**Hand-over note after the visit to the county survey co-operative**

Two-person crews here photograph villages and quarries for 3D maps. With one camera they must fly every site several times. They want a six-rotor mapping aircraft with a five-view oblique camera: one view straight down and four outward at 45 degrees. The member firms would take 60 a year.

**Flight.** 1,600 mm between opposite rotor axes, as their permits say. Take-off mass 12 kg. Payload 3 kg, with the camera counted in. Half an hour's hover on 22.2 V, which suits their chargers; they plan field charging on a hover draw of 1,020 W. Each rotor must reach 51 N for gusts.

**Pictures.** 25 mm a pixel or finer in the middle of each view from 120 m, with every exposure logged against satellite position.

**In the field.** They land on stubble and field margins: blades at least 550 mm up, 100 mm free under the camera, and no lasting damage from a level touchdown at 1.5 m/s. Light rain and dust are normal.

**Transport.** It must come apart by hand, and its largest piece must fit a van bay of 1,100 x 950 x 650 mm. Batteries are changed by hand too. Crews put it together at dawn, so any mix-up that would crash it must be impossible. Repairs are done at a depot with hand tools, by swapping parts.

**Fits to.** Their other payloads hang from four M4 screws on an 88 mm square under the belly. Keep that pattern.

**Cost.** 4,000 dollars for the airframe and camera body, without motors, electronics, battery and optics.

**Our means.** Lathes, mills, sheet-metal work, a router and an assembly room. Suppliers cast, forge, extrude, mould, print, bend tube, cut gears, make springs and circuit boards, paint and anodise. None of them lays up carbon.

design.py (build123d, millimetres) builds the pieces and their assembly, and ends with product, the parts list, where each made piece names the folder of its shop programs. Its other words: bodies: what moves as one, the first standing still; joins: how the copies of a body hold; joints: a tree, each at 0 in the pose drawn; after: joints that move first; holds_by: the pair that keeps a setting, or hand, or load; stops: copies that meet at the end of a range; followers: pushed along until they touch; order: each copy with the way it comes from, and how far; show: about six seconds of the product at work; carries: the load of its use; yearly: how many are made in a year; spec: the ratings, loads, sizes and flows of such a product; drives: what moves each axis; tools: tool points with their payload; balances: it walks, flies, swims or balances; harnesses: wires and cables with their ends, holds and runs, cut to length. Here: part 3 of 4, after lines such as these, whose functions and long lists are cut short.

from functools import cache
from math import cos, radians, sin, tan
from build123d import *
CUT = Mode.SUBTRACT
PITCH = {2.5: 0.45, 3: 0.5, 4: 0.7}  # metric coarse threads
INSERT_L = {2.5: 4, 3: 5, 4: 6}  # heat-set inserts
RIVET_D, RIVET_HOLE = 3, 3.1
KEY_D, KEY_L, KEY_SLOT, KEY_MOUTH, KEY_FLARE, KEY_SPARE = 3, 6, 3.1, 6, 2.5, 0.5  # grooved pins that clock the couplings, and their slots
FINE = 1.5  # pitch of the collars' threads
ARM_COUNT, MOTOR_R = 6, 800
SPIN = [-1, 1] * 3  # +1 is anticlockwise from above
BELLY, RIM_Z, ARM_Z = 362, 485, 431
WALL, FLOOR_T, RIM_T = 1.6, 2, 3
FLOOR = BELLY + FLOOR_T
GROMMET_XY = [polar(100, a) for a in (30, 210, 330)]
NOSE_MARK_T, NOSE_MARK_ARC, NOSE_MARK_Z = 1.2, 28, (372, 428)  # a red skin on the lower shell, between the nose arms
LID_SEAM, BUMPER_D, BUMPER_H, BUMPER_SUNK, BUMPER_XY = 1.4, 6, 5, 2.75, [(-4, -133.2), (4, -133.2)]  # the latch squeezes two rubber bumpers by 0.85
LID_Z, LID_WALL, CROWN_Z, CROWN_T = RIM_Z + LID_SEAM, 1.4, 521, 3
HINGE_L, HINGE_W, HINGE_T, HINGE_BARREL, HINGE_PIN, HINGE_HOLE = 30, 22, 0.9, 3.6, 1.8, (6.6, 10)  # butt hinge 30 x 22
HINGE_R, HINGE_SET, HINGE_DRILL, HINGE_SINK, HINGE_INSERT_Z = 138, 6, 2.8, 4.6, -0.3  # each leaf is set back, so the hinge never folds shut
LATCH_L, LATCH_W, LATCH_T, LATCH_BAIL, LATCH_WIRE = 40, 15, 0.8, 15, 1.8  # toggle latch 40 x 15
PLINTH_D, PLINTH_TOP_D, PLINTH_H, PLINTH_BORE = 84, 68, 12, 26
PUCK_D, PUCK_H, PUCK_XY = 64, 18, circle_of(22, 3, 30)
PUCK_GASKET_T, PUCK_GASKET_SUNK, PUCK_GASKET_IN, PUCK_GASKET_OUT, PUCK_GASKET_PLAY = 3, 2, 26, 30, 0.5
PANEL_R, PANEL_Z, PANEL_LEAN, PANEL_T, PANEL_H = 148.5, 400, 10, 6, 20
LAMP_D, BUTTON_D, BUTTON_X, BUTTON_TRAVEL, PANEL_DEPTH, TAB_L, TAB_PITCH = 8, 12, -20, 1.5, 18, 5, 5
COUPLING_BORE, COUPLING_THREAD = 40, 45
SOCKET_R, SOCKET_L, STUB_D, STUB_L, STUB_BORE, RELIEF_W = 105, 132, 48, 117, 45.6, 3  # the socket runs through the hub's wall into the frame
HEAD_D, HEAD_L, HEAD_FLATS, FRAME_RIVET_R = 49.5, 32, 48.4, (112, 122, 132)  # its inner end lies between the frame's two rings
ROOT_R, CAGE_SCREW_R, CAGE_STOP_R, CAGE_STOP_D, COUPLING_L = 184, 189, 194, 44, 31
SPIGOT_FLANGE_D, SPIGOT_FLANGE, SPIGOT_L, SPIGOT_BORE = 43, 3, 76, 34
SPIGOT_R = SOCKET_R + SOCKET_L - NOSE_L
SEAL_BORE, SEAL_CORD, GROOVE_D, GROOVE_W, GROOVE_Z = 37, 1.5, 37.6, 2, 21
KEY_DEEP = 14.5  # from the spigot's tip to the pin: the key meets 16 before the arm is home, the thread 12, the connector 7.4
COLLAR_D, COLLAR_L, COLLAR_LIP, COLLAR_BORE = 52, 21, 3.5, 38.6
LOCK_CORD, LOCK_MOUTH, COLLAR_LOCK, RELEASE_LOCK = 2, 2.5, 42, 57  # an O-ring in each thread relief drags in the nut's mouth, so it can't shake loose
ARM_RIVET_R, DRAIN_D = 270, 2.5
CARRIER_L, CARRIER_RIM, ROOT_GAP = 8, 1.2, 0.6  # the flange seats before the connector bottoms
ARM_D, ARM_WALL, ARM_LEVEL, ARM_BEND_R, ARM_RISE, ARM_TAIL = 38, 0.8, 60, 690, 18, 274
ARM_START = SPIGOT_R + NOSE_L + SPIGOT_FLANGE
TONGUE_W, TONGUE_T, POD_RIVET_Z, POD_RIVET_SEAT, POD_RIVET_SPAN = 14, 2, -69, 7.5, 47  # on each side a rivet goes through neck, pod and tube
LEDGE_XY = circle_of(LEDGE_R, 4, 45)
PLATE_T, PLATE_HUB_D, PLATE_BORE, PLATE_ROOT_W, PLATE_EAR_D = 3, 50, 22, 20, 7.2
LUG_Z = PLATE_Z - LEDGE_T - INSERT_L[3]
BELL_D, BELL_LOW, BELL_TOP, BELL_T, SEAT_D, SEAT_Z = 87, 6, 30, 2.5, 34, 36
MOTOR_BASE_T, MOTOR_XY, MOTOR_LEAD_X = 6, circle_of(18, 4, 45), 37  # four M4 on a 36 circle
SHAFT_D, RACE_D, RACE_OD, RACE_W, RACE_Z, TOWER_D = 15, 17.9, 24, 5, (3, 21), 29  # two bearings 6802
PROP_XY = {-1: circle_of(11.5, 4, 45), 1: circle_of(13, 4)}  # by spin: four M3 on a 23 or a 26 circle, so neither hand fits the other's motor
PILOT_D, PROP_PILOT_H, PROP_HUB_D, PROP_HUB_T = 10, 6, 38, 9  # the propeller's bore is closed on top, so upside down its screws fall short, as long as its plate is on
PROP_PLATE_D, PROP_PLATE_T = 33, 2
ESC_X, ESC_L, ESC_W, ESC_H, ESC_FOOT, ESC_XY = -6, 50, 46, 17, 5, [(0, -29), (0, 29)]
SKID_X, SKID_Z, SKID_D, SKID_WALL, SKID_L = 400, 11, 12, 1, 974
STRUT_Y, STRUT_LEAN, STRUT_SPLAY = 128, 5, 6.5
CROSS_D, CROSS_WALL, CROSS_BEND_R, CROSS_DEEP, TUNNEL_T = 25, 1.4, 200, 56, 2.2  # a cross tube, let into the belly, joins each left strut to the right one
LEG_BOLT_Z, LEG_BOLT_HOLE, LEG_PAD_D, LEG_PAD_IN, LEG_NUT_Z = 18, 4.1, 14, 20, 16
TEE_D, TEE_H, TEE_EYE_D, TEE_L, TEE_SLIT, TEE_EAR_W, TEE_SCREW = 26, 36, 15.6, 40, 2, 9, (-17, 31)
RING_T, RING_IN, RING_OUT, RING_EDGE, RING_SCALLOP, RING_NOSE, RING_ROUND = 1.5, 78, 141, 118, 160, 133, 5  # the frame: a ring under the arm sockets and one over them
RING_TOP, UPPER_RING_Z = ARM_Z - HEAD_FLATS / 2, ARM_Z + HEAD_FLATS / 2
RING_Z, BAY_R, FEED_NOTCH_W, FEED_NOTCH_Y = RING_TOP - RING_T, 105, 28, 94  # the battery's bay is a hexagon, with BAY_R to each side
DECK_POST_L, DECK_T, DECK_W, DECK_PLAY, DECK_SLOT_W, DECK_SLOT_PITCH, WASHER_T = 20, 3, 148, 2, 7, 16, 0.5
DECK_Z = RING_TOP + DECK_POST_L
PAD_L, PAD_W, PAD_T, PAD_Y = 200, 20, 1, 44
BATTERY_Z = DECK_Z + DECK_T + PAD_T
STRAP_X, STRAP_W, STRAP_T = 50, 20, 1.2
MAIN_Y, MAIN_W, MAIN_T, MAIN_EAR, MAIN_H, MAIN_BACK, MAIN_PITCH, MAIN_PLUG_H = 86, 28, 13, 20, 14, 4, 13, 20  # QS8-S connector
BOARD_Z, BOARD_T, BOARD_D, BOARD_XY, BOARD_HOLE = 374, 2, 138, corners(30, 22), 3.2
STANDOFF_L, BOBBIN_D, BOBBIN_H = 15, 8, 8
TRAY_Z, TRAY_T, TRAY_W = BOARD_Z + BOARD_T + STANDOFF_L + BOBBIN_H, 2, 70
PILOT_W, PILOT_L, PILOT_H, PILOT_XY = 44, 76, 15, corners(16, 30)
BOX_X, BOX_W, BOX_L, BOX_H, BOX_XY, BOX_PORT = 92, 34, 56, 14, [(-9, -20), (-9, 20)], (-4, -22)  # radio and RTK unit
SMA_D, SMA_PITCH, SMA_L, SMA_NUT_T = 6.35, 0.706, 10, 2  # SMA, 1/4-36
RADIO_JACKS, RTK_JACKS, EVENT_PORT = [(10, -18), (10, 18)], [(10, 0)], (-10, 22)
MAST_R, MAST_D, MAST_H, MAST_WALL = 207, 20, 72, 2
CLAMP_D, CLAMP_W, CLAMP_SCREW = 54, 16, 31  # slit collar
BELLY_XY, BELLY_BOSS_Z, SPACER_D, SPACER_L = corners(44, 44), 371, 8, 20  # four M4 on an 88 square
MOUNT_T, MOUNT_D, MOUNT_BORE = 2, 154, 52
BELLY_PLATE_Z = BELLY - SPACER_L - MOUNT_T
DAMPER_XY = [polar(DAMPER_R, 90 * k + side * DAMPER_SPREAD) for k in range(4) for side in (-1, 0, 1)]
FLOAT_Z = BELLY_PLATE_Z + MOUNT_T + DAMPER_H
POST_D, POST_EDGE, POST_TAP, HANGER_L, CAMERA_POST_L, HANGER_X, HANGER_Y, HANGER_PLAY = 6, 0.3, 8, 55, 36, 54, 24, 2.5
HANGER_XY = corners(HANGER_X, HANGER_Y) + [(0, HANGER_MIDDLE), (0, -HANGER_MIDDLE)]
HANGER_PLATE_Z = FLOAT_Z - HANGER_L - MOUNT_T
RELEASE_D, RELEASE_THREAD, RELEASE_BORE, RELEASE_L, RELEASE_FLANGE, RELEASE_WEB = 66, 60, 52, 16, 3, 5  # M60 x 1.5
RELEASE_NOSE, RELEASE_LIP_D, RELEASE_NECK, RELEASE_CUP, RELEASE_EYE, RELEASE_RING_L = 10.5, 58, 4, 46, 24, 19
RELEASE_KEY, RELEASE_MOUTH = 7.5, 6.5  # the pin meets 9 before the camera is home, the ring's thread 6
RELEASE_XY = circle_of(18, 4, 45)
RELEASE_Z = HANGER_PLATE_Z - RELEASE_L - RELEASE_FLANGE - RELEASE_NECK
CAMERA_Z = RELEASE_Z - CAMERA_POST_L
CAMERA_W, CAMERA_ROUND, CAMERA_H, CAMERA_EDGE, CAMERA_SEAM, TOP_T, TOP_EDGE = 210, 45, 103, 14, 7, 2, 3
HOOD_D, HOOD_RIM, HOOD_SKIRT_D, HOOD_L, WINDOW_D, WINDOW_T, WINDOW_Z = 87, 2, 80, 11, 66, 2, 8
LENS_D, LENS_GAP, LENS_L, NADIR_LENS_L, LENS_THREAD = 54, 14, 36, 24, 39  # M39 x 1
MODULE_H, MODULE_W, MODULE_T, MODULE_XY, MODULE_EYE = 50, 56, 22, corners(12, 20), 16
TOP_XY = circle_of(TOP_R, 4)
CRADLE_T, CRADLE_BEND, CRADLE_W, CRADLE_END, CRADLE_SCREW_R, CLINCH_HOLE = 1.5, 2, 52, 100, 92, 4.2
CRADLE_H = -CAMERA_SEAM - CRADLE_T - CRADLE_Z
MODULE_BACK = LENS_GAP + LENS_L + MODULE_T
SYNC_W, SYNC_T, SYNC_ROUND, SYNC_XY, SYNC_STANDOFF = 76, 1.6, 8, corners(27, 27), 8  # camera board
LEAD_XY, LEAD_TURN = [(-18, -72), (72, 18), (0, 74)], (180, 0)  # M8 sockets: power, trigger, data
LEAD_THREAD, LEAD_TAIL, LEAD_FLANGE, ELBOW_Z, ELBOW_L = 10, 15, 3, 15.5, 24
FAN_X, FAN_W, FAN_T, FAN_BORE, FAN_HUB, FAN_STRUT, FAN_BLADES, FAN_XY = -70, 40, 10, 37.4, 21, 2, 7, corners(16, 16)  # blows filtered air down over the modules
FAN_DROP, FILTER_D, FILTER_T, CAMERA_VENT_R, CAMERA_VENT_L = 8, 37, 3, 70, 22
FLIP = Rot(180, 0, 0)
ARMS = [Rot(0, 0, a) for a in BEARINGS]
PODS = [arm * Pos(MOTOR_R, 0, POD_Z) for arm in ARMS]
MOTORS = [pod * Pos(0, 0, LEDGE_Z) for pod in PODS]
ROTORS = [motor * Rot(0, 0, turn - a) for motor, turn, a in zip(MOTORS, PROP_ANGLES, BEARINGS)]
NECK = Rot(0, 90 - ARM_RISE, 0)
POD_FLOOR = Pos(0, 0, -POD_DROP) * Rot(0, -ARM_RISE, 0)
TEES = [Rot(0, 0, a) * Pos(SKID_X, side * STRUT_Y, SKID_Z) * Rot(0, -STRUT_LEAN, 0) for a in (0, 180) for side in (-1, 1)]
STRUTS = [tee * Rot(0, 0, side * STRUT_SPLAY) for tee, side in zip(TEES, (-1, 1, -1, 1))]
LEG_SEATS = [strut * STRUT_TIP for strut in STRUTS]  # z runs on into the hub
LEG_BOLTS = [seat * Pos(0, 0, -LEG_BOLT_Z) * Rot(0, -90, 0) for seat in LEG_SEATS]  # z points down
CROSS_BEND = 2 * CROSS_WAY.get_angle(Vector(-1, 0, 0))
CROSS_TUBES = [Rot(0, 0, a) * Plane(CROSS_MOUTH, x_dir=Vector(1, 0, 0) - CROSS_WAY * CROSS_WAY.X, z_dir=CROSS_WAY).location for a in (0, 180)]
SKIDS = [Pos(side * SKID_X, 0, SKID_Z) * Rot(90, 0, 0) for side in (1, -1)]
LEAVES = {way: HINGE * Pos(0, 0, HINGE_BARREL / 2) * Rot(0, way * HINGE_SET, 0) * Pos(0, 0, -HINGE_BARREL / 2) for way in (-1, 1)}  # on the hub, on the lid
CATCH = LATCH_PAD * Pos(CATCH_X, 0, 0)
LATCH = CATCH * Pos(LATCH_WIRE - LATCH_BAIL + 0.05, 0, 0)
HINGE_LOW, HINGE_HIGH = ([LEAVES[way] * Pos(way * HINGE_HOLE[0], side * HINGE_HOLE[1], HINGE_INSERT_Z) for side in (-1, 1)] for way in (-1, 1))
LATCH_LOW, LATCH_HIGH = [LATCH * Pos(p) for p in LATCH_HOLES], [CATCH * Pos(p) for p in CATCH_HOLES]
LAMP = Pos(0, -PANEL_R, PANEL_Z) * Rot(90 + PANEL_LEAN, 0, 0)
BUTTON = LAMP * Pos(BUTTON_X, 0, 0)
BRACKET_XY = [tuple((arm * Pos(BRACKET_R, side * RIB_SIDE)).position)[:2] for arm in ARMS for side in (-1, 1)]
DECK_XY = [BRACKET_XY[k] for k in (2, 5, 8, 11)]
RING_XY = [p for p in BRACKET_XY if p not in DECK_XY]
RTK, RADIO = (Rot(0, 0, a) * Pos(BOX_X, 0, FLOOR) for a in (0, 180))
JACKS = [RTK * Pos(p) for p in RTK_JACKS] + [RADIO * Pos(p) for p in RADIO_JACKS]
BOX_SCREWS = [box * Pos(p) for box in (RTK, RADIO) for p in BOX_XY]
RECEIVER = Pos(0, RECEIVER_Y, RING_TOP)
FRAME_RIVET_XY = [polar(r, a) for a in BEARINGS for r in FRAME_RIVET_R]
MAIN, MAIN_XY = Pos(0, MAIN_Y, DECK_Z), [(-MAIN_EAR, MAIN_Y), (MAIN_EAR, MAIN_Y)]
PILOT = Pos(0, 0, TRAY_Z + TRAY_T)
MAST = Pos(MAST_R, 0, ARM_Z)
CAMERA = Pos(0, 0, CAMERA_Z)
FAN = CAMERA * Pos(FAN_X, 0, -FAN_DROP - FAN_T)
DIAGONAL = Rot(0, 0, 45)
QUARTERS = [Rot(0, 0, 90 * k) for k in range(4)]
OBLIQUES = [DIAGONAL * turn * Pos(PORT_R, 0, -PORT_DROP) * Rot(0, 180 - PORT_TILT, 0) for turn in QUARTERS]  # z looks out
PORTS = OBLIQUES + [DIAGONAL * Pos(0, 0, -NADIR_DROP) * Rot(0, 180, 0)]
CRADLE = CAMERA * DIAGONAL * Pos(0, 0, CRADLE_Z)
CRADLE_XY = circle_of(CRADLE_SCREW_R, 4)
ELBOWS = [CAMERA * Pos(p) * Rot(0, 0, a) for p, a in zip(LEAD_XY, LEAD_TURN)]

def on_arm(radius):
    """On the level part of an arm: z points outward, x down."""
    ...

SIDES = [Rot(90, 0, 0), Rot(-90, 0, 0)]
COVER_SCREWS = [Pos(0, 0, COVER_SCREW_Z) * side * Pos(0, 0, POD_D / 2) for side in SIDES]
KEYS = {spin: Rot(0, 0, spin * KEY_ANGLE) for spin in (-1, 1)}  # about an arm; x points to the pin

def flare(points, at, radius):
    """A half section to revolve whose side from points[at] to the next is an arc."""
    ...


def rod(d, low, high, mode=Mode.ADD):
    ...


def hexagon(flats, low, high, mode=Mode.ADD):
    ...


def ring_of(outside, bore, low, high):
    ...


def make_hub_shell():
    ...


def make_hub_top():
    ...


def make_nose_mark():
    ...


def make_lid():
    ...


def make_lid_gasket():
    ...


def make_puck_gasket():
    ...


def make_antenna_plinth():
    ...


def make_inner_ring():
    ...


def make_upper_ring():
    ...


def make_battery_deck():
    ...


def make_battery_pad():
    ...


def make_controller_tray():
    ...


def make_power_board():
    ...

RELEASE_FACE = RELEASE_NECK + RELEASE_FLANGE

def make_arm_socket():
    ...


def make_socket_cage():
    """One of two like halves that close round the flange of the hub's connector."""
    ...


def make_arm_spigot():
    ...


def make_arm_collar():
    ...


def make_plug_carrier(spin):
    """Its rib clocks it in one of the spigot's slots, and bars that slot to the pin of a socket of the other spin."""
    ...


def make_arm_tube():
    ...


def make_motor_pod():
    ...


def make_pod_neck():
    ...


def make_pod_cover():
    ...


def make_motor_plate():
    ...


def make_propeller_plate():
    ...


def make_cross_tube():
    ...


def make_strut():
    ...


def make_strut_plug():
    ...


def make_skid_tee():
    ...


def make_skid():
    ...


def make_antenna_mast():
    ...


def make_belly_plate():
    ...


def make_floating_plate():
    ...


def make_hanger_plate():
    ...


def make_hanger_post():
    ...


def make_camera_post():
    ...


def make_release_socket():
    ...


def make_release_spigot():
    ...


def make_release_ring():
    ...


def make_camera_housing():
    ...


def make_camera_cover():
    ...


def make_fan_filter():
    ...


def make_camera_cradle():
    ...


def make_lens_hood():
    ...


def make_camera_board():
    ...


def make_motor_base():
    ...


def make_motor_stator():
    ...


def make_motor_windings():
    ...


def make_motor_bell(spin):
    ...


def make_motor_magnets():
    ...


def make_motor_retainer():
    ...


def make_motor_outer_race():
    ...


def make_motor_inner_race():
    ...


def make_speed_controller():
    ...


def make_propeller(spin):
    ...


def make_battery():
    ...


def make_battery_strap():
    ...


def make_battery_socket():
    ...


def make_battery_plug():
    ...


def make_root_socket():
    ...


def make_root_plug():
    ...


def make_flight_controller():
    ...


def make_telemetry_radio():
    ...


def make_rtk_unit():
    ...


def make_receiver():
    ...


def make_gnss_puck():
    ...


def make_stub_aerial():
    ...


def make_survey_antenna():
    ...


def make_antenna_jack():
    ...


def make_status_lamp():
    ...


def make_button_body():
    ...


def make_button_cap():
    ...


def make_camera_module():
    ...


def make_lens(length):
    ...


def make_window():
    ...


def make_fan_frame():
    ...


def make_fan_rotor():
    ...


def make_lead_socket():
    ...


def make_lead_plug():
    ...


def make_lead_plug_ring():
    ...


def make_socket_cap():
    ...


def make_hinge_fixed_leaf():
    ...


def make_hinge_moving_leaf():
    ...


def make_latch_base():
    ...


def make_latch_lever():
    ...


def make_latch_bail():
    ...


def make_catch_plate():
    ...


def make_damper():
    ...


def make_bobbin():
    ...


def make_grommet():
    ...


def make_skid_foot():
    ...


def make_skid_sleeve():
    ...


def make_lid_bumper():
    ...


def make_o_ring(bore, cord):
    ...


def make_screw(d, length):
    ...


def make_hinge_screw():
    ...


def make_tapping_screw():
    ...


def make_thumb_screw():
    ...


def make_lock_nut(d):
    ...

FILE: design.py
def make_wave_washer():
    return ring_of(7, 3.2, 0, WASHER_T)


def make_panel_nut(thread, flats, thick):
    with BuildPart() as nut:
        hexagon(flats, -thick, 0)
        rod(thread, -thick, 0, CUT)
    return nut.part


def make_insert(d):
    return ring_of(d + 1, d, -INSERT_L[d], 0)


def make_clinch_nut():
    with BuildPart() as nut:
        rod(6.3, 0, 1.5)
        rod(CLINCH_HOLE, -0.9, 0)
        rod(3, -1, 2, CUT)
    return nut.part


def make_clinch_standoff():
    return ring_of(CLINCH_HOLE, 3, 0, SYNC_STANDOFF)


def make_spacer():
    return ring_of(SPACER_D, 4.2, 0, SPACER_L)


def make_standoff(length):
    with BuildPart() as standoff:
        hexagon(5.5, 0, length)
        rod(3, -6, 0)
        chamfer(standoff.edges().sort_by(Axis.Z)[0], 0.3)
        rod(3, length - POST_TAP, length, CUT)
    return standoff.part


def make_key_pin():
    with BuildPart() as pin:
        rod(KEY_D, 0, KEY_L)
        chamfer(pin.edges().filter_by(GeomType.CIRCLE), 0.3)
    return pin.part


def make_rivet(grip):
    with BuildPart() as rivet:
        revolve(flare([(0, -grip - 4), (1.4, -grip - 4), (2.15, -grip - 1.2), (2, -grip - 0.15), (RIVET_D / 2, -grip - 0.08), (RIVET_D / 2, 0), (3.15, 0),
                       (3.15, 0.45), (1, 1.3), (1, 0.4), (0, 0.4)], 7, -5), Axis.Z)
    return rivet.part


def copies(piece, *frames):
    """The piece at every combination of the frames; each frame is one place or a list of places."""
    places = [Location()]
    for frame in frames:
        places = [a * b for a in places for b in (frame if isinstance(frame, list) else [frame])]
    return [place * piece for place in places]


def spots(points, z=0):
    return [Pos(x, y, z) for x, y in points]


def up(z):
    return Pos(0, 0, z)


PROP_SCREWS = [rotor * spot for rotor, spin in zip(ROTORS, SPIN) for spot in spots(PROP_XY[spin], SEAT_Z + PROP_HUB_T + PROP_PLATE_T)]
CAGE_SCREWS = [arm * on_arm(CAGE_SCREW_R) * side * up(STUB_D / 2) for arm in ARMS for side in SIDES]
KEY_PINS = [arm * on_arm(SPIGOT_R + KEY_DEEP) * KEYS[spin] * Rot(0, 90, 0) * up(STUB_D / 2 - KEY_L) for arm, spin in zip(ARMS, SPIN)]
POD_RIVETS = [pod * NECK * up(POD_RIVET_Z) * side * up(POD_RIVET_SPAN / 2) for pod in PODS for side in SIDES]
ARM_RIVETS = [arm * on_arm(ARM_RIVET_R) * side * up(ARM_D / 2) for arm in ARMS for side in SIDES]
TEE_BOLTS = [tee * Pos(TEE_SCREW[0], 0, TEE_SCREW[1]) * side for tee, side in zip(TEES, 2 * SIDES)]
SKID_ENDS = [skid * end for skid in SKIDS for end in (Pos(), FLIP)]
MAST_BOLT = MAST * up(-CLAMP_SCREW) * SIDES[0]
MODULE_BACKS = [CAMERA * port * up(-MODULE_BACK) * FLIP for port in OBLIQUES] + [CRADLE]

if __name__ == "__main__":
    assembly = Compound(children=[
        Location() * make_hub_shell(),  # Hub shell-1
        Location() * make_hub_top(),  # Hub top-1
        *copies(make_insert(3), spots(BRACKET_XY, RING_Z) + spots(BOARD_XY, BOARD_Z)),  # Hub insert
        *copies(make_insert(4), spots(BELLY_XY, BELLY_BOSS_Z)),  # Belly insert
        *copies(make_lock_nut(4), LEG_BOLTS, up(-LEG_NUT_Z) * FLIP),  # Leg nut
        *copies(make_insert(2.5), HINGE_LOW + LATCH_LOW + HINGE_HIGH + LATCH_HIGH),  # Rim insert
        *copies(make_root_socket(), ARMS, on_arm(ROOT_R)),  # Root socket
        *copies(make_socket_cage(), ARMS, on_arm(ROOT_R), QUARTERS[::2]),  # Socket cage
        *copies(make_tapping_screw(), CAGE_SCREWS),  # Cage screw
        *copies(make_arm_socket(), ARMS, on_arm(SOCKET_R)),  # Arm socket
        *copies(make_o_ring(COLLAR_LOCK, LOCK_CORD), ARMS, on_arm(SOCKET_R + STUB_L + RELIEF_W / 2)),  # Collar lock ring
        up(UPPER_RING_Z) * make_upper_ring(),  # Upper ring-1
        *copies(make_rivet(RING_T + (HEAD_FLATS - STUB_BORE) / 2), [up(RING_Z) * FLIP, up(UPPER_RING_Z + RING_T)], spots(FRAME_RIVET_XY)),  # Frame rivet
        *copies(make_grommet(), spots(GROMMET_XY, FLOOR)),  # Grommet
        Rot(0, 0, 90 - NOSE_MARK_ARC / 2) * make_nose_mark(),  # Nose mark-1

        *copies(make_cross_tube(), CROSS_TUBES),  # Cross tube
        *copies(make_strut(), STRUTS),  # Strut
        *copies(make_strut_plug(), LEG_SEATS),  # Strut plug
        *copies(make_screw(4, 35), LEG_BOLTS, up(CROSS_D / 2)),  # Leg bolt
        *copies(make_skid_tee(), TEES),  # Skid tee
        *copies(make_screw(3, 14), TEE_BOLTS, up(TEE_EAR_W / 2)),  # Tee screw
        *copies(make_lock_nut(3), TEE_BOLTS, up(-TEE_EAR_W / 2) * FLIP),  # Tee nut
        *copies(make_skid(), SKIDS),  # Skid
        *copies(make_skid_foot(), SKID_ENDS, up(SKID_L / 2)),  # Skid foot
        *copies(make_skid_sleeve(), SKID_ENDS, up(STRUT_Y + TEE_L / 2)),  # Skid sleeve

        RADIO * make_telemetry_radio(),  # Telemetry radio-1
        RTK * make_rtk_unit(),  # RTK unit-1
        *copies(make_screw(3, 6), BOX_SCREWS, up(-FLOOR_T) * FLIP),  # Radio screw
        *copies(make_panel_nut(SMA_D, 8, SMA_NUT_T), [jack * up(-FLOOR_T) for jack in JACKS] + [MAST * up(MAST_H) * FLIP]),  # SMA nut
        *copies(make_stub_aerial(), JACKS[1:], up(-FLOOR_T - SMA_NUT_T - 1) * FLIP),  # Stub aerial
        RECEIVER * make_receiver(),  # Receiver-1
        LAMP * make_status_lamp(),  # Status lamp-1
        LAMP * up(-PANEL_T) * make_panel_nut(LAMP_D, 10, 2),  # Lamp nut-1
        BUTTON * make_button_body(),  # Arming switch-1
        BUTTON * make_button_cap(),  # Arming button-1
        BUTTON * up(-PANEL_T) * make_panel_nut(BUTTON_D, 14, 3),  # Switch nut-1
        up(BOARD_Z) * make_power_board(),  # Power board-1
        *copies(make_standoff(STANDOFF_L), spots(BOARD_XY, BOARD_Z + BOARD_T)),  # Standoff
        *copies(make_bobbin(), spots(BOARD_XY, TRAY_Z - BOBBIN_H)),  # Tray damper
        up(TRAY_Z) * make_controller_tray(),  # Controller tray-1
        *copies(make_screw(3, 5), spots(BOARD_XY, TRAY_Z + TRAY_T)),  # Tray screw
        PILOT * make_flight_controller(),  # Flight controller-1
        *copies(make_screw(2.5, 6), spots(PILOT_XY, TRAY_Z), FLIP),  # Controller screw

        up(RING_Z) * make_inner_ring(),  # Inner ring-1
        *copies(make_screw(3, 6), spots(RING_XY, RING_TOP)),  # Ring screw
        *copies(make_standoff(DECK_POST_L), spots(DECK_XY + MAIN_XY, RING_TOP)),  # Deck post
        MAIN * make_battery_socket(),  # Battery socket-1
        *copies(make_screw(3, 8), spots(MAIN_XY, DECK_Z + 3)),  # Socket screw
        *copies(make_lock_nut(3), spots(MAIN_XY, RING_Z), FLIP),  # Socket nut
        up(DECK_Z) * make_battery_deck(),  # Battery deck-1
        *copies(make_wave_washer(), spots(DECK_XY, DECK_Z + DECK_T)),  # Wave washer
        *copies(make_thumb_screw(), spots(DECK_XY, DECK_Z + DECK_T + WASHER_T)),  # Thumb screw
        *copies(make_battery_pad(), spots([(0, -PAD_Y), (0, PAD_Y)], DECK_Z + DECK_T)),  # Battery pad
        up(BATTERY_Z) * make_battery(),  # Battery-1
        *copies(make_battery_strap(), spots([(-STRAP_X, 0), (STRAP_X, 0)], BATTERY_Z)),  # Battery strap
        MAIN * up(MAIN_H) * make_battery_plug(),  # Battery plug-1

        up(RIM_Z) * make_lid_gasket(),  # Lid gasket-1
        *copies(make_lid_bumper(), spots(BUMPER_XY, RIM_Z - BUMPER_SUNK), FLIP),  # Lid bumper
        Location() * make_lid(),  # Lid-1
        up(CROWN_Z) * make_antenna_plinth(),  # Antenna plinth-1
        up(CROWN_Z + PLINTH_H - PUCK_GASKET_SUNK) * make_puck_gasket(),  # Puck gasket-1
        up(CROWN_Z + PLINTH_H) * make_gnss_puck(),  # GNSS puck-1
        *copies(make_screw(3, 20), spots(PUCK_XY, CROWN_Z - CROWN_T), FLIP),  # Puck screw
        LEAVES[-1] * make_hinge_fixed_leaf(),  # Hinge fixed leaf-1
        LEAVES[1] * make_hinge_moving_leaf(),  # Hinge moving leaf-1
        *copies(make_hinge_screw(), HINGE_LOW + HINGE_HIGH, up(HINGE_T - HINGE_INSERT_Z)),  # Hinge screw
        LATCH * make_latch_base(),  # Latch base-1
        LATCH * make_latch_lever(),  # Latch lever-1
        LATCH * make_latch_bail(),  # Latch bail-1
        CATCH * make_catch_plate(),  # Catch plate-1
        *copies(make_screw(2.5, 5), LATCH_LOW + LATCH_HIGH, up(LATCH_T)),  # Latch screw

        MAST * make_antenna_mast(),  # Antenna mast-1
        MAST_BOLT * up(TEE_EAR_W / 2) * make_screw(3, 14),  # Mast screw-1
        MAST_BOLT * up(-TEE_EAR_W / 2) * FLIP * make_lock_nut(3),  # Mast nut-1
        MAST * up(MAST_H - MAST_WALL) * make_antenna_jack(),  # Antenna jack-1
        MAST * up(MAST_H) * make_survey_antenna(),  # Survey antenna-1

        *copies(make_arm_spigot(), ARMS, on_arm(SPIGOT_R)),  # Arm spigot
        *copies(make_key_pin(), KEY_PINS),  # Key pin
        *copies(make_o_ring(SEAL_BORE, SEAL_CORD), ARMS, on_arm(SPIGOT_R + GROOVE_Z + GROOVE_W / 2)),  # O-ring
        *copies(make_arm_collar(), ARMS, on_arm(ARM_START + COLLAR_LIP) * FLIP),  # Arm collar
        *copies(make_plug_carrier(SPIN[0]), ARMS[0::2], on_arm(SPIGOT_R)),  # Plug carrier CW
        *copies(make_plug_carrier(SPIN[1]), ARMS[1::2], on_arm(SPIGOT_R)),  # Plug carrier CCW
        *copies(make_root_plug(), ARMS, on_arm(SPIGOT_R - CARRIER_RIM)),  # Root plug
        *copies(make_arm_tube(), ARMS, on_arm(ARM_START)),  # Arm tube
        *copies(make_rivet((ARM_D - SPIGOT_BORE) / 2), ARM_RIVETS),  # Arm rivet
        *copies(make_rivet((POD_RIVET_SPAN - ARM_D) / 2 + ARM_WALL), POD_RIVETS),  # Pod rivet
        *copies(make_motor_pod(), PODS),  # Motor pod
        *copies(make_pod_neck(), PODS, NECK),  # Pod neck
        *copies(make_insert(3), PODS, spots(LEDGE_XY, LUG_Z), FLIP),  # Pod insert
        *copies(make_motor_plate(), MOTORS, up(-PLATE_T)),  # Motor plate
        *copies(make_screw(3, 10), MOTORS, spots(LEDGE_XY)),  # Plate screw
        *copies(make_screw(4, 8), MOTORS, spots(MOTOR_XY, -PLATE_T), FLIP),  # Motor screw
        *copies(make_speed_controller(), MOTORS, up(-PLATE_T)),  # Speed controller
        *copies(make_screw(3, 8), MOTORS, spots(ESC_XY, -PLATE_T - ESC_FOOT), FLIP),  # ESC screw
        *copies(make_pod_cover(), PODS, POD_FLOOR),  # Pod cover
        *copies(make_tapping_screw(), PODS, POD_FLOOR, COVER_SCREWS),  # Cover screw

        *copies(make_motor_base(), MOTORS),  # Motor base
        *copies(make_motor_stator(), MOTORS),  # Motor stator
        *copies(make_motor_windings(), MOTORS),  # Motor windings

        *copies(make_motor_outer_race(), MOTORS, [up(z) for z in RACE_Z]),  # Motor bearing outer ring
        *copies(make_motor_inner_race(), ROTORS, [up(z) for z in RACE_Z]),  # Motor bearing inner ring
        *copies(make_motor_bell(SPIN[0]), ROTORS[0::2]),  # Motor bell CW
        *copies(make_motor_bell(SPIN[1]), ROTORS[1::2]),  # Motor bell CCW
        *copies(make_motor_magnets(), ROTORS),  # Motor magnets
        *copies(make_motor_retainer(), ROTORS),  # Motor retainer
        *copies(make_propeller(SPIN[0]), ROTORS[0::2], up(SEAT_Z)),  # Propeller CW
        *copies(make_propeller(SPIN[1]), ROTORS[1::2], up(SEAT_Z)),  # Propeller CCW
        *copies(make_propeller_plate(), ROTORS, up(SEAT_Z + PROP_HUB_T)),  # Propeller plate
        *copies(make_screw(3, 16), PROP_SCREWS),  # Propeller screw

        *copies(make_spacer(), spots(BELLY_XY, BELLY - SPACER_L)),  # Belly spacer
        up(BELLY_PLATE_Z) * make_belly_plate(),  # Belly plate-1
        *copies(make_screw(4, 30), spots(BELLY_XY, BELLY_PLATE_Z), FLIP),  # Belly screw
        *copies(make_damper(), spots(DAMPER_XY, BELLY_PLATE_Z + MOUNT_T)),  # Damping ball
        up(FLOAT_Z) * make_floating_plate(),  # Floating plate-1
        *copies(make_hanger_post(), spots(HANGER_XY, FLOAT_Z - HANGER_L)),  # Hanger post
        *copies(make_screw(3, 8), spots(HANGER_XY, FLOAT_Z + MOUNT_T)),  # Upper hanger screw
        *copies(make_screw(3, 8), spots(HANGER_XY, HANGER_PLATE_Z), FLIP),  # Lower hanger screw
        up(HANGER_PLATE_Z) * make_hanger_plate(),  # Hanger plate-1
        up(HANGER_PLATE_Z) * FLIP * make_release_socket(),  # Release socket-1
        up(HANGER_PLATE_Z - RELEASE_FLANGE - RELIEF_W / 2) * make_o_ring(RELEASE_LOCK, LOCK_CORD),  # Release lock ring-1
        *copies(make_screw(3, 6), spots(RELEASE_XY, HANGER_PLATE_Z + MOUNT_T)),  # Release screw
        up(RELEASE_Z) * make_release_spigot(),  # Release spigot-1
        up(RELEASE_Z + RELEASE_FACE + RELEASE_KEY) * Rot(0, -90, 0) * up(RELEASE_LIP_D / 2 - 0.5 - KEY_L) * make_key_pin(),  # Release pin-1
        up(RELEASE_Z + RELEASE_NECK - COLLAR_LIP) * make_release_ring(),  # Release ring-1
        *copies(make_camera_post(), spots(RELEASE_XY, CAMERA_Z)),  # Camera post
        *copies(make_screw(3, 10), spots(RELEASE_XY, RELEASE_Z + RELEASE_FLANGE)),  # Upper post screw
        *copies(make_screw(3, 10), spots(RELEASE_XY, CAMERA_Z - 2 * TOP_T), FLIP),  # Lower post screw

        CAMERA * make_camera_cover(),  # Camera cover-1
        CAMERA * make_camera_housing(),  # Camera housing-1
        *copies(make_insert(3), CAMERA, spots(TOP_XY, -CAMERA_SEAM)),  # Housing insert
        *copies(make_screw(3, 12), CAMERA, spots(TOP_XY)),  # Housing screw
        CRADLE * make_camera_cradle(),  # Camera cradle-1
        *copies(make_clinch_nut(), CRADLE, spots(CRADLE_XY, CRADLE_H), FLIP),  # Clinch nut
        *copies(make_screw(3, 10), CAMERA * DIAGONAL, spots(CRADLE_XY)),  # Cradle screw
        *copies(make_clinch_standoff(), CRADLE, spots(SYNC_XY)),  # Clinch standoff
        CRADLE * up(SYNC_STANDOFF) * make_camera_board(),  # Camera board-1
        *copies(make_screw(3, 6), CRADLE, spots(SYNC_XY, SYNC_STANDOFF + SYNC_T)),  # Board screw
        *copies(make_camera_module(), MODULE_BACKS, FLIP),  # Camera module
        *copies(make_screw(2.5, 6), MODULE_BACKS, spots(MODULE_XY, CRADLE_T)),  # Module screw
        *copies(make_lens(LENS_L), CAMERA, OBLIQUES, up(-LENS_GAP - LENS_L)),  # Oblique lens
        CAMERA * PORTS[-1] * up(-LENS_GAP - NADIR_LENS_L) * make_lens(NADIR_LENS_L),  # Nadir lens-1
        *copies(make_lens_hood(), CAMERA, PORTS),  # Lens hood
        *copies(make_window(), CAMERA, PORTS, up(-WINDOW_Z - WINDOW_T)),  # Window
        *copies(make_lead_socket(), CAMERA, spots(LEAD_XY)),  # Lead socket
        *copies(make_panel_nut(LEAD_THREAD, 12, 2.5), CAMERA, spots(LEAD_XY, -TOP_T)),  # Lead socket nut
        *copies(make_lead_plug(), ELBOWS),  # Lead plug
        *copies(make_lead_plug_ring(), ELBOWS),  # Lead plug ring
        CAMERA * Pos(LEAD_XY[2]) * make_socket_cap(),  # Socket cap-1
        CAMERA * Pos(FAN_X, 0, -TOP_T - FILTER_T) * make_fan_filter(),  # Fan filter-1
        FAN * make_fan_frame(),  # Fan frame-1
        FAN * make_fan_rotor(),  # Fan rotor-1
        *copies(make_insert(3), FAN, spots(FAN_XY, FAN_T), FLIP),  # Fan insert
        *copies(make_screw(3, 14), FAN, spots(FAN_XY), FLIP),  # Fan screw
    ])


# Pieces
def made(name, material, finish, **more):
    return {name: {"folder": name.lower().replace(" ", "_"), "material": material, "finish": finish, **more}}


def bought(name, what, material, finish, grams, **more):
    return {name: {"bought": what, "material": material, "finish": finish, "grams": grams, **more}}


def standard(what, *pieces, **more):
    return {name: {"bought": what, **more} for name in pieces}


def thread(d, start, end, points=((0, 0),), male=False, pitch=None):
    return [{"male": male, "d": d, "pitch": pitch or PITCH[d], "from": [x, y, start], "to": [x, y, end]} for x, y in points]


ALLOY, STRONG_ALLOY, SHEET, LAMINATE = "aluminium 6061-T6", "aluminium 7075-T6", "aluminium 5052-H32", "phenolic laminate"
BLACK, RED, ANODISED, DYED = "#1d1e24 paint", "#d3261f paint", "black anodised", "black plastic"
DARK = {"finish": "blackened steel"}
MOTOR = "brushless outrunner motor 8112, 170 KV, 22.2 V, 20 A, 30 A peak, propeller circle 23 clockwise or 26 anticlockwise"
PROPELLER = "carbon propeller 29 x 9.5, "
TOGGLE = "toggle latch 40 x 15, wire bail, black steel, 200 N"
BUTT_HINGE = "brass butt hinge 30 x 22 x 0.9, 2 screws a leaf, 1.5 kg a pair"
GROOVED_PIN = f"grooved pin DIN 1472 {KEY_D} x {KEY_L}, half-length grooves, stainless"
PUSH_BUTTON = "sealed push button 12 mm, momentary, black aluminium, 2 A"
M8_SOCKET, M8_PLUG = "M8 panel socket, 4 pins, front mount, 30 V, 3 A", "M8 cable plug, 4 pins, angled, 30 V, 3 A"
AXIAL_FAN = "axial fan 40 x 40 x 10, 24 V 1.2 W, 11 m3/h"
BLIND_RIVET = "sealed blind rivet 3 x 8, grip 2 to 3.5, dome head, aluminium"

PIECES = {
    **made("Hub shell", "PA12", BLACK),
    **made("Hub top", "PA12", BLACK),
    **made("Nose mark", "PA12", RED),
    **made("Lid", "PA12", BLACK),
    **made("Lid gasket", "foam", "black foam"),
    **made("Puck gasket", "foam", "black foam"),
    **made("Antenna plinth", "PA12", "grey paint"),
    **made("Inner ring", ALLOY, ANODISED),
    **made("Upper ring", ALLOY, ANODISED),
    **made("Battery deck", LAMINATE, DYED),
    **made("Battery pad", "rubber EPDM", "black rubber"),
    **made("Controller tray", LAMINATE, DYED),
    **made("Power board", "FR4", "green"),
    **made("Arm socket", ALLOY, ANODISED, threads=thread(COUPLING_THREAD, SOCKET_L, STUB_L + RELIEF_W, male=True, pitch=FINE)),
    **made("Arm spigot", ALLOY, ANODISED),
    **made("Arm collar", ALLOY, ANODISED, threads=thread(COUPLING_THREAD, COLLAR_L - LOCK_MOUTH, COLLAR_LIP + RELIEF_W, pitch=FINE)),
    **made("Plug carrier CW", "PA12", DYED),
    **made("Plug carrier CCW", "PA12", DYED),
    **made("Socket cage", "PA12", DYED),
    **made("Arm tube", ALLOY, ANODISED),
    **made("Motor pod", "PA6-GF30", BLACK),
    **made("Pod neck", "PA12", BLACK),
    **made("Pod cover", "PA12", BLACK),
    **made("Motor plate", ALLOY, ANODISED),
    **made("Propeller plate", ALLOY, ANODISED),
    **made("Cross tube", STRONG_ALLOY, ANODISED),
    **made("Strut", STRONG_ALLOY, ANODISED),
    **made("Strut plug", "PA12", DYED),
    **made("Skid tee", "PA12", DYED),
    **made("Skid", STRONG_ALLOY, ANODISED),
    **made("Antenna mast", "PA12", DYED),
    **made("Belly plate", LAMINATE, DYED),
    **made("Floating plate", LAMINATE, DYED),
    **made("Hanger plate", LAMINATE, DYED),
    **made("Hanger post", ALLOY, ANODISED),
    **made("Camera post", ALLOY, ANODISED),
    **made("Release socket", ALLOY, ANODISED, threads=thread(RELEASE_THREAD, RELEASE_L, RELEASE_FLANGE + RELIEF_W, male=True, pitch=FINE)),
    **made("Release spigot", ALLOY, ANODISED),
    **made("Release ring", ALLOY, ANODISED, threads=thread(RELEASE_THREAD, RELEASE_RING_L - RELEASE_MOUTH, COLLAR_LIP + RELIEF_W, pitch=FINE)),
    **made("Camera housing", "PA12", RED),
    **made("Camera cover", "PA12", RED),
    **made("Camera cradle", SHEET, "aluminium"),
    **made("Lens hood", "PA12", DYED),
    **made("Camera board", "FR4", "green"),
    **made("Fan filter", "foam", "black foam"),

    **bought("Motor base", MOTOR, "aluminium 7075", ANODISED, 36, threads=thread(4, 0, MOTOR_BASE_T, MOTOR_XY)),
    **bought("Motor stator", MOTOR, "silicon steel", "steel", 82),
    **bought("Motor windings", MOTOR, "copper", "copper", 48),
    **bought("Motor bearing outer ring", MOTOR, "bearing steel", "steel", 4.5),
    **bought("Motor bearing inner ring", MOTOR, "bearing steel", "steel", 2.5),
    **bought("Motor bell CW", MOTOR, "aluminium and steel", ANODISED, 82, threads=thread(3, SEAT_Z, SEAT_Z - 7, PROP_XY[-1])),
    **bought("Motor bell CCW", MOTOR, "aluminium and steel", ANODISED, 82, threads=thread(3, SEAT_Z, SEAT_Z - 7, PROP_XY[1])),
    **bought("Motor magnets", MOTOR, "neodymium", "nickel", 27),
    **bought("Motor retainer", MOTOR, "spring steel", "steel", 0.7),
    **bought("Speed controller", "brushless speed controller 6S 60 A, potted, MR60 and XT60 sockets", "aluminium", ANODISED, 62),
    **bought("Propeller CW", PROPELLER + "clockwise, screw circle 23, bore closed on top", "carbon fibre", "#232429 plastic", 98),
    **bought("Propeller CCW", PROPELLER + "anticlockwise, screw circle 26, bore closed on top", "carbon fibre", "#232429 plastic", 98),
    **bought("Battery", "lithium polymer battery pack 6S 22.2 V 30 Ah, with protection board and thermistor", "pouch cells", "#39435a plastic", 3550),
    **bought("Battery strap", "hook-and-loop battery strap 20 x 500", "webbing", "black fabric", 10, flexible=True),
    **bought("Battery socket", "QS8-S anti-spark panel socket, 110 A, 300 A peak", "nylon and brass", DYED, 20),
    **bought("Battery plug", "QS8-S anti-spark plug, 110 A, 300 A peak", "nylon and brass", DYED, 22),
    **bought("Root socket", "XT90I socket, two power and two signal contacts, 45 A", "nylon and brass", "yellow plastic", 8),
    **bought("Root plug", "XT90I plug, two power and two signal contacts, 45 A", "nylon and brass", "yellow plastic", 8),
    **bought("Flight controller", "flight controller with two IMUs and barometer, 5 V 2.5 W", "aluminium", "grey anodised", 60, threads=thread(2.5, 0, 5, PILOT_XY)),
    **bought("Telemetry radio", "telemetry radio 900 MHz, two SMA jacks, 5 V 2 W", "aluminium", "aluminium", 36,
             threads=thread(3, 0, 5, BOX_XY) + thread(SMA_D, 0, -SMA_L, RADIO_JACKS, True, SMA_PITCH)),
    **bought("RTK unit", "RTK and PPK satellite receiver with camera port and PPS output, SMA jack, 5 V 1 W", "aluminium", "aluminium", 34,
             threads=thread(3, 0, 5, BOX_XY) + thread(SMA_D, 0, -SMA_L, RTK_JACKS, True, SMA_PITCH)),
    **bought("Receiver", "radio control receiver 2.4 GHz, S.Bus, 5 V 0.5 W", "ABS", DYED, 8),
    **bought("GNSS puck", "GNSS and compass module 64 mm, 5 V 0.5 W", "ABS", "#33343a plastic", 42, threads=thread(3, 0, 6, PUCK_XY)),
    **bought("Stub aerial", "stub aerial 900 MHz, SMA", "TPU and brass", DYED, 6, threads=thread(SMA_D, 0, 5, pitch=SMA_PITCH)),
    **bought("Survey antenna", "helical multi-band GNSS antenna, SMA", "ABS", DYED, 20, threads=thread(SMA_D, SMA_NUT_T + 1, SMA_L - 1, pitch=SMA_PITCH)),
    **bought("Antenna jack", "SMA bulkhead jack for RG178", "brass", "gold", 3, threads=thread(SMA_D, 0, SMA_L, male=True, pitch=SMA_PITCH)),
    **bought("SMA nut", "SMA panel nut 1/4-36", "brass", "gold", 0.4, threads=thread(SMA_D, 0, -SMA_NUT_T, pitch=SMA_PITCH)),
    **bought("Status lamp", "panel indicator lamp 8 mm, LED, 5 V 0.1 W, white", "brass", "white plastic", 4, threads=thread(LAMP_D, 0, -PANEL_DEPTH, male=True, pitch=0.75)),
    **bought("Lamp nut", "panel nut M8 x 0.75", "brass", "nickel", 0.6, threads=thread(LAMP_D, 0, -2, pitch=0.75)),
    **bought("Arming switch", PUSH_BUTTON, "aluminium", ANODISED, 4, threads=thread(BUTTON_D, 0, -12, male=True, pitch=0.75)),
    **bought("Arming button", PUSH_BUTTON, "aluminium", ANODISED, 0.5),
    **bought("Switch nut", "panel nut M12 x 0.75", "brass", "nickel", 1.1, threads=thread(BUTTON_D, 0, -3, pitch=0.75)),
    **bought("Camera module", "camera module APS-C 24 MP with memory card, 8 V 2.5 W", "magnesium", "dark grey paint", 95,
             threads=thread(2.5, 0, 6, MODULE_XY) + thread(LENS_THREAD, MODULE_T, MODULE_T - 6, pitch=1)),
    **bought("Oblique lens", "survey lens 40 mm f/5.6, M39", "aluminium and glass", ANODISED, 90, threads=thread(LENS_THREAD, 0, -5, male=True, pitch=1)),
    **bought("Nadir lens", "survey lens 25 mm f/5.6, M39", "aluminium and glass", ANODISED, 70, threads=thread(LENS_THREAD, 0, -5, male=True, pitch=1)),
    **bought("Window", "coated optical window 66 x 2", "glass", "clear", 17),
    **bought("Lead socket", M8_SOCKET, "brass", "nickel", 6, threads=thread(LEAD_THREAD, 0, 3 - LEAD_TAIL, male=True, pitch=0.75) + thread(8, LEAD_FLANGE, -4, pitch=1)),
    **bought("Lead socket nut", "panel nut M10 x 0.75", "brass", "nickel", 1, threads=thread(LEAD_THREAD, 0, -2.5, pitch=0.75)),
    **bought("Lead plug", M8_PLUG, "pa66", DYED, 3.3),
    **bought("Lead plug ring", M8_PLUG, "brass", "nickel", 2.7, threads=thread(8, -3.5, LEAD_FLANGE, male=True, pitch=1)),
    **bought("Socket cap", "screw cap for an M8 socket", "pa66", DYED, 0.7, threads=thread(8, -2, LEAD_FLANGE, male=True, pitch=1)),
    **bought("Hinge fixed leaf", BUTT_HINGE, "brass", "brass", 3.9),
    **bought("Hinge moving leaf", BUTT_HINGE, "brass", "brass", 2.9),
    **bought("Hinge screw", "countersunk screw ISO 7046 M2.5 x 5", "stainless steel", "stainless steel", 0.2, threads=thread(2.5, -1.1, -5, male=True)),
    **bought("Latch base", TOGGLE, "zinc steel", "black paint", 1.8),
    **bought("Latch lever", TOGGLE, "zinc steel", "black paint", 2.5),
    **bought("Latch bail", TOGGLE, "zinc steel", "black paint", 1.1),
    **bought("Catch plate", "catch plate for toggle latch 40, 15 wide, black steel, 250 N", "zinc steel", "black paint", 1.1),
    **bought("Fan frame", AXIAL_FAN, "pbt, glass-filled", DYED, 9.9),
    **bought("Fan rotor", AXIAL_FAN, "pbt, glass-filled, on a steel ring magnet", DYED, 6.8),
    **bought("Damping ball", "silicone damping ball 16 x 12, for 2 mm plates, 600 g", "silicone", "black rubber", 3),
    **bought("Tray damper", "rubber bobbin mount 8 x 8 M3, stud and tapped hole", "rubber and steel", "black rubber", 1.4,
             threads=thread(3, 0, -5, male=True) + thread(3, BOBBIN_H, BOBBIN_H - 4)),
    **bought("Grommet", "push-in rubber grommet with a tapered barb, hole 12, bore 8", "rubber", "black rubber", 0.95),
    **bought("Skid foot", "rubber end cap for 12 mm tube", "rubber", "black rubber", 2.8),
    **bought("Skid sleeve", "rubber skid sleeve 22 x 20, for 12 mm tube", "rubber", "black rubber", 6.2),
    **bought("Belly spacer", "aluminium round spacer M4 x 20, plain, outside 8", "aluminium", ANODISED, 2),
    **bought("Standoff", "aluminium hexagon standoff M3 x 15, with a stud of 6", "aluminium", "aluminium", 1.1,
             threads=thread(3, 0, -6, male=True) + thread(3, STANDOFF_L, STANDOFF_L - POST_TAP)),
    **bought("Deck post", "aluminium hexagon standoff M3 x 20, with a stud of 6", "aluminium", "aluminium", 1.4,
             threads=thread(3, 0, -6, male=True) + thread(3, DECK_POST_L, DECK_POST_L - POST_TAP)),
    **bought("Frame rivet", BLIND_RIVET, "aluminium", "aluminium", 0.3, set=True),
    **bought("Arm rivet", BLIND_RIVET, "aluminium", "aluminium", 0.3, set=True),
    **bought("Pod rivet", "sealed blind rivet 3 x 10, dome head, black aluminium", "aluminium", ANODISED, 0.35, set=True),
    **bought("Key pin", GROOVED_PIN, "stainless steel", "stainless steel", 0.33),
    **bought("Release pin", GROOVED_PIN, "stainless steel", "stainless steel", 0.33),

    **standard(f"ORING {SEAL_BORE}x{SEAL_CORD}", "O-ring"),
    **standard(f"ORING {COLLAR_LOCK}x{LOCK_CORD}", "Collar lock ring"),
    **standard(f"ORING {RELEASE_LOCK}x{LOCK_CORD}", "Release lock ring"),
    **standard(f"FOOT {BUMPER_D}x{BUMPER_H}", "Lid bumper"),
    **standard("DIN137 M3", "Wave washer"),
    **standard("INSERT M2.5x4", "Rim insert"),
    **standard("INSERT M3x5", "Hub insert", "Pod insert", "Housing insert", "Fan insert"),
    **standard("INSERT M4x6", "Belly insert"),
    **standard("CLINCH M3", "Clinch nut"),
    **standard(f"STANDOFF M3x{SYNC_STANDOFF}", "Clinch standoff"),
    **standard("ISO10511 M3", "Tee nut", "Mast nut", "Socket nut", **DARK),
    **standard("ISO10511 M4", "Leg nut"),
    **standard("TAPPING 2.2x6.5", "Cover screw", "Cage screw", **DARK),
    **standard("ISO7380 M2.5x5", "Latch screw", **DARK),
    **standard("ISO7380 M2.5x6", "Controller screw", "Module screw", **DARK),
    **standard("ISO7380 M3x5", "Tray screw"),
    **standard("ISO7380 M3x6", "Radio screw", "Ring screw", "Board screw", "Release screw"),
    **standard("ISO7380 M3x8", "Socket screw", "ESC screw", "Upper hanger screw", "Lower hanger screw"),
    **standard("ISO7380 M3x10", "Plate screw", "Upper post screw", "Lower post screw"),
    **standard("ISO7380 M3x10", "Cradle screw", **DARK),
    **standard("ISO7380 M3x12", "Housing screw", **DARK),
    **standard("ISO7380 M3x14", "Tee screw", "Mast screw", "Fan screw", **DARK),
    **standard("ISO7380 M3x16", "Propeller screw", **DARK),
    **standard("ISO7380 M3x20", "Puck screw"),
    **standard("ISO7380 M4x8", "Motor screw"),
    **standard("ISO7380 M4x30", "Belly screw"),
    **standard("ISO7380 M4x35", "Leg bolt"),
    **bought("Thumb screw", "knurled thumb screw M3 x 10, with collar, head 12 x 7.5", "stainless steel 303", "stainless steel", 3.7, threads=thread(3, 0, -10, male=True)),
}


# Bodies and joins
def some(piece, count, batch=0):
    """The names of one batch of a piece's copies."""
    return [f"{piece}-{batch * count + k + 1}" for k in range(count)]


def one(piece, k):
    return f"{piece}-{k + 1}"


def point(frame, *xyz):
    return [round(v, 3) for v in (frame * Pos(*xyz)).position]


def way(frame, x=0, y=0, z=1):
    return [round(v, 5) for v in (frame * Pos(x, y, z)).position - frame.position]


def joined(names, base, how):
    return [[name, base, how] for name in names]


def turning_parts(k):
    return [BELL_NAMES[k], one("Motor magnets", k), one("Motor retainer", k), *some("Motor bearing inner ring", 2, k)]


def standing_parts(k):
    return [one("Motor base", k), one("Motor stator", k), one("Motor windings", k), *some("Motor bearing outer ring", 2, k)]


EACH_ARM, HUB, HUB_TOP = range(ARM_COUNT), "Hub shell-1", "Hub top-1"
POD_NAMES, NECK_NAMES, COVER_NAMES = (some(piece, ARM_COUNT) for piece in ("Motor pod", "Pod neck", "Pod cover"))
PROP_NAMES, CARRIER_NAMES, BELL_NAMES = ([one(piece + (" CCW" if SPIN[k] > 0 else " CW"), k // 2) for k in EACH_ARM]
                                         for piece in ("Propeller", "Plug carrier", "Motor bell"))
ROTOR_NAMES = [f"rotor {k + 1}" for k in EACH_ARM]

BODIES = {
    "airframe": [HUB],
    **{ROTOR_NAMES[k]: [*turning_parts(k), PROP_NAMES[k], one("Propeller plate", k), *some("Propeller screw", 4, k)] for k in EACH_ARM},
    "lid": ["Lid-1", "Antenna plinth-1", "Puck gasket-1", "GNSS puck-1", "Hinge moving leaf-1", "Catch plate-1", *some("Puck screw", 3),
            *some("Rim insert", 4, 1), *some("Hinge screw", 2, 1), *some("Latch screw", 2, 1)],
    "lever": ["Latch lever-1"],
    "bail": ["Latch bail-1"],
    "button": ["Arming button-1"],
    "fan": ["Fan rotor-1"],
}

# All inserts are knurled and melted in
# Machine screws without a lock nut or wave washer go in with medium thread locker, which is listed as no join
JOINS = [
    *joined(some("Hub insert", 16) + some("Belly insert", 4), HUB, "press"),
    *joined(some("Rim insert", 4), HUB_TOP, "press"),
    *joined(some("Cross tube", 2) + some("Leg nut", 4) + [HUB_TOP], HUB, "glue"),
    *joined(["Upper ring-1", "Lid gasket-1", *some("Lid bumper", 2)], HUB_TOP, "glue"),
    ["Receiver-1", "Inner ring-1", "glue"],  # double-sided tape, which peels off
    *joined(["Lid-1", "Puck gasket-1"], "Antenna plinth-1", "glue"),
    *joined(some("Grommet", 3), HUB, "snap"),
    ["Nose mark-1", HUB, "glue"],
    ["Antenna mast-1", "Arm socket-1", "clamp"],
    *joined(some("Rim insert", 4, 1), "Lid-1", "press"),
    *joined(some("Battery pad", 2), "Battery deck-1", "glue"),
    *joined(some("Battery strap", 2), "Battery deck-1", "tie"),  # drawn tight through a buckle and closed by hook and loop
    *joined(some("Battery strap", 2), "Battery-1", "tie"),
    ["Battery plug-1", "Battery socket-1", "press"],  # plugged by hand and held by its sprung contacts
    *joined(some("Damping ball", len(DAMPER_XY)), "Belly plate-1", "snap"),
    *joined(some("Damping ball", len(DAMPER_XY)), "Floating plate-1", "snap"),
    ["Release pin-1", "Release spigot-1", "press"],
    *joined(some("Housing insert", 4), "Camera housing-1", "press"),
    *joined(some("Fan insert", 4), "Camera cover-1", "press"),
    ["Fan filter-1", "Camera cover-1", "glue"],
    *joined(some("Clinch nut", 4) + some("Clinch standoff", 4), "Camera cradle-1", "press"),
    *joined(some("Lens hood", 5), "Camera housing-1", "glue"),
    *[[one("Window", k), one("Lens hood", k), "glue"] for k in range(5)],
]
for k in range(4):
    JOINS += [[one("Strut plug", k), one("Strut", k), "glue"], [one("Skid tee", k), one("Strut", k), "clamp"],
              [one("Skid tee", k), one("Skid", k // 2), "glue"], *joined([one("Skid foot", k), one("Skid sleeve", k)], one("Skid", k // 2), "press")]
for k in EACH_ARM:
    JOINS += [*joined([one("Arm tube", k), CARRIER_NAMES[k]], one("Arm spigot", k), "glue"), [one("Key pin", k), one("Arm socket", k), "press"],
              [one("Root plug", k), CARRIER_NAMES[k], "glue"], *joined([POD_NAMES[k], NECK_NAMES[k]], one("Arm tube", k), "glue"), [NECK_NAMES[k], POD_NAMES[k], "glue"],
              *joined(["Inner ring-1", "Upper ring-1", HUB, HUB_TOP], one("Arm socket", k), "glue"), *joined(some("Pod insert", 4, k), POD_NAMES[k], "press")]

# Order of assembly
ABOVE, BELOW = [0, 0, 1], [0, 0, -1]


def put(names, side=None, travel=30, **more):
    step = {"put": [names] if isinstance(names, str) else names, **more}
    return {**step, "from": side, "travel": travel} if side else step


def each(names, frames, travel=30, sense=1):
    """One step a copy, along the z axis of its frame."""
    return [put(name, way(frame, z=sense), travel) for name, frame in zip(names, frames)]


def from_inside(name, frame, clear):
    """Down into the open shell, and on along the frame's z axis."""
    return put(name, path=[way(frame, z=-clear), [0, 0, RIM_Z - BELLY]])


def group(name, steps, side, travel):
    return [{"group": name, "steps": steps}, put("@" + name, side, travel)]


def socket_steps(k):
    outward, inward, halves = way(ARMS[k], 1, 0, 0), way(ARMS[k], -1, 0, 0), CAGE_SCREWS[2 * k:]
    return group(f"socket {k + 1}", [
        put(one("Arm socket", k)), put(one("Key pin", k), way(KEY_PINS[k])), put(one("Collar lock ring", k), outward),
        *group(f"cage {k + 1}", [put(one("Root socket", k)), *each(some("Socket cage", 2, k), halves)], inward, 100),
        *each(some("Cage screw", 2, k), halves)], ABOVE, 30)


def arm_steps(k):
    outward, inward, under = way(ARMS[k], 1, 0, 0), way(ARMS[k], -1, 0, 0), way(PODS[k] * POD_FLOOR, z=-1)
    return group(f"arm {k + 1}", [
        put(one("Arm spigot", k)), put(one("O-ring", k), inward), put(one("Arm collar", k), outward, 70),
        put(one("Arm tube", k), outward, 50), *each(some("Arm rivet", 2, k), ARM_RIVETS[2 * k:]),
        *group(f"pod {k + 1}", [put(POD_NAMES[k]), put(some("Pod insert", 4, k), BELOW, 110), put(NECK_NAMES[k], way(PODS[k] * NECK, z=-1), 60)],
               way(PODS[k] * NECK), 80),
        *each(some("Pod rivet", 2, k), POD_RIVETS[2 * k:]), put(CARRIER_NAMES[k], inward), put(one("Root plug", k), inward),
        put(one("Motor plate", k), ABOVE), put(some("Plate screw", 4, k), ABOVE, 40),
        put(standing_parts(k) + turning_parts(k), ABOVE), put(some("Motor screw", 4, k), BELOW, 110),
        put(one("Speed controller", k), path=[[0, 0, -4], way(ARMS[k], 14, 0, 0), [0, 0, -110]]), put(some("ESC screw", 2, k), BELOW, 110),
        put(COVER_NAMES[k], under), *each(some("Cover screw", 2, k), [PODS[k] * screw for screw in COVER_SCREWS])], outward, 70)


ORDER = [
    put(HUB), put(some("Hub insert", 16) + some("Belly insert", 4), ABOVE, 140), *[from_inside(one("Leg nut", k), LEG_BOLTS[k], 10) for k in range(4)],
    put(some("Grommet", 3), BELOW), put("Nose mark-1", [0, 1, 0]),
    *[put(one("Cross tube", k), way(tube * Rot(0, -CROSS_BEND / 2, 0), -1, 0, 0), 60) for k, tube in enumerate(CROSS_TUBES)],
    *[step for k, seat in enumerate(LEG_SEATS)
      for step in group(f"strut {k + 1}", [put(one("Strut", k)), put(one("Strut plug", k), way(seat))], way(seat, z=-1), 70)],
    *each(some("Leg bolt", 4), LEG_BOLTS, 45),
    *each(some("Skid tee", 4), TEES, 40, -1), put(some("Skid", 2), [0, -1, 0], SKID_L),
    *each(some("Tee screw", 4), TEE_BOLTS), *each(some("Tee nut", 4), TEE_BOLTS, sense=-1),
    *each(some("Skid sleeve", 4), SKID_ENDS, SKID_L / 2), *each(some("Skid foot", 4), SKID_ENDS),

    put(["Telemetry radio-1", "RTK unit-1"], ABOVE, 150), put(some("Radio screw", 4), BELOW), put(some("SMA nut", 3), BELOW),
    put(["Arming switch-1", "Arming button-1"], way(BUTTON)), from_inside("Switch nut-1", BUTTON, 20),
    put("Status lamp-1", way(LAMP)), from_inside("Lamp nut-1", LAMP, 20),
    *group("frame", [put("Inner ring-1"), *[step for k in EACH_ARM for step in socket_steps(k)], put(some("Frame rivet", len(FRAME_RIVET_XY)), BELOW),
                     put("Upper ring-1", ABOVE), put(some("Frame rivet", len(FRAME_RIVET_XY), 1), ABOVE),
                     put(some("Deck post", 2, 2), ABOVE, 60), put(some("Socket nut", 2), BELOW)], ABOVE, 60),
    put(some("Ring screw", 8) + some("Deck post", 4), ABOVE, 80), put("Receiver-1", ABOVE, 80),
    *group("hub top", [put(HUB_TOP), put(some("Rim insert", 2), way(LEAVES[-1])), put(some("Rim insert", 2, 1), way(LATCH))], ABOVE, 60),
    # The main feed is soldered to board and socket on the bench; the three go in, and come out again, as one
    *group("supply", [put(["Power board-1", "Battery socket-1"])], ABOVE, 140), put(some("Socket screw", 2), ABOVE, 80),
    put(some("Standoff", 4), ABOVE, 130), put(some("Tray damper", 4), ABOVE, 120),
    *group("autopilot", [put("Controller tray-1"), put("Flight controller-1", ABOVE), put(some("Controller screw", 4), BELOW)], ABOVE, 110),
    put(some("Tray screw", 4), ABOVE, 110),
    *group("deck", [put("Battery deck-1"), put(some("Battery pad", 2), ABOVE)], ABOVE, 80), put(some("Wave washer", 4), ABOVE, 80),
    put(some("Thumb screw", 4), ABOVE, 80),

    *group("mast", [put("Antenna mast-1"), put("Antenna jack-1", path=[[0, 0, -23], [0, 30, 0]]), put("SMA nut-4", ABOVE), put("Survey antenna-1", ABOVE)], [1, 0, 0], 60),
    put("Mast screw-1", way(MAST_BOLT)), put("Mast nut-1", way(MAST_BOLT, z=-1)), put(some("Stub aerial", 2), BELOW),
    *[step for k in EACH_ARM for step in arm_steps(k)],

    put(some("Belly spacer", 4), BELOW),
    *group("mount", [put("Belly plate-1"), put(some("Damping ball", len(DAMPER_XY)), ABOVE), put("Floating plate-1", ABOVE),
                     put(some("Hanger post", 6), BELOW), put(some("Upper hanger screw", 6), ABOVE),
                     *group("hanger", [put("Hanger plate-1"), put("Release socket-1", BELOW), put("Release lock ring-1", BELOW), put(some("Release screw", 4), ABOVE)], BELOW, 30),
                     put(some("Lower hanger screw", 6), BELOW)], BELOW, 40),
    put(some("Belly screw", 4), BELOW),
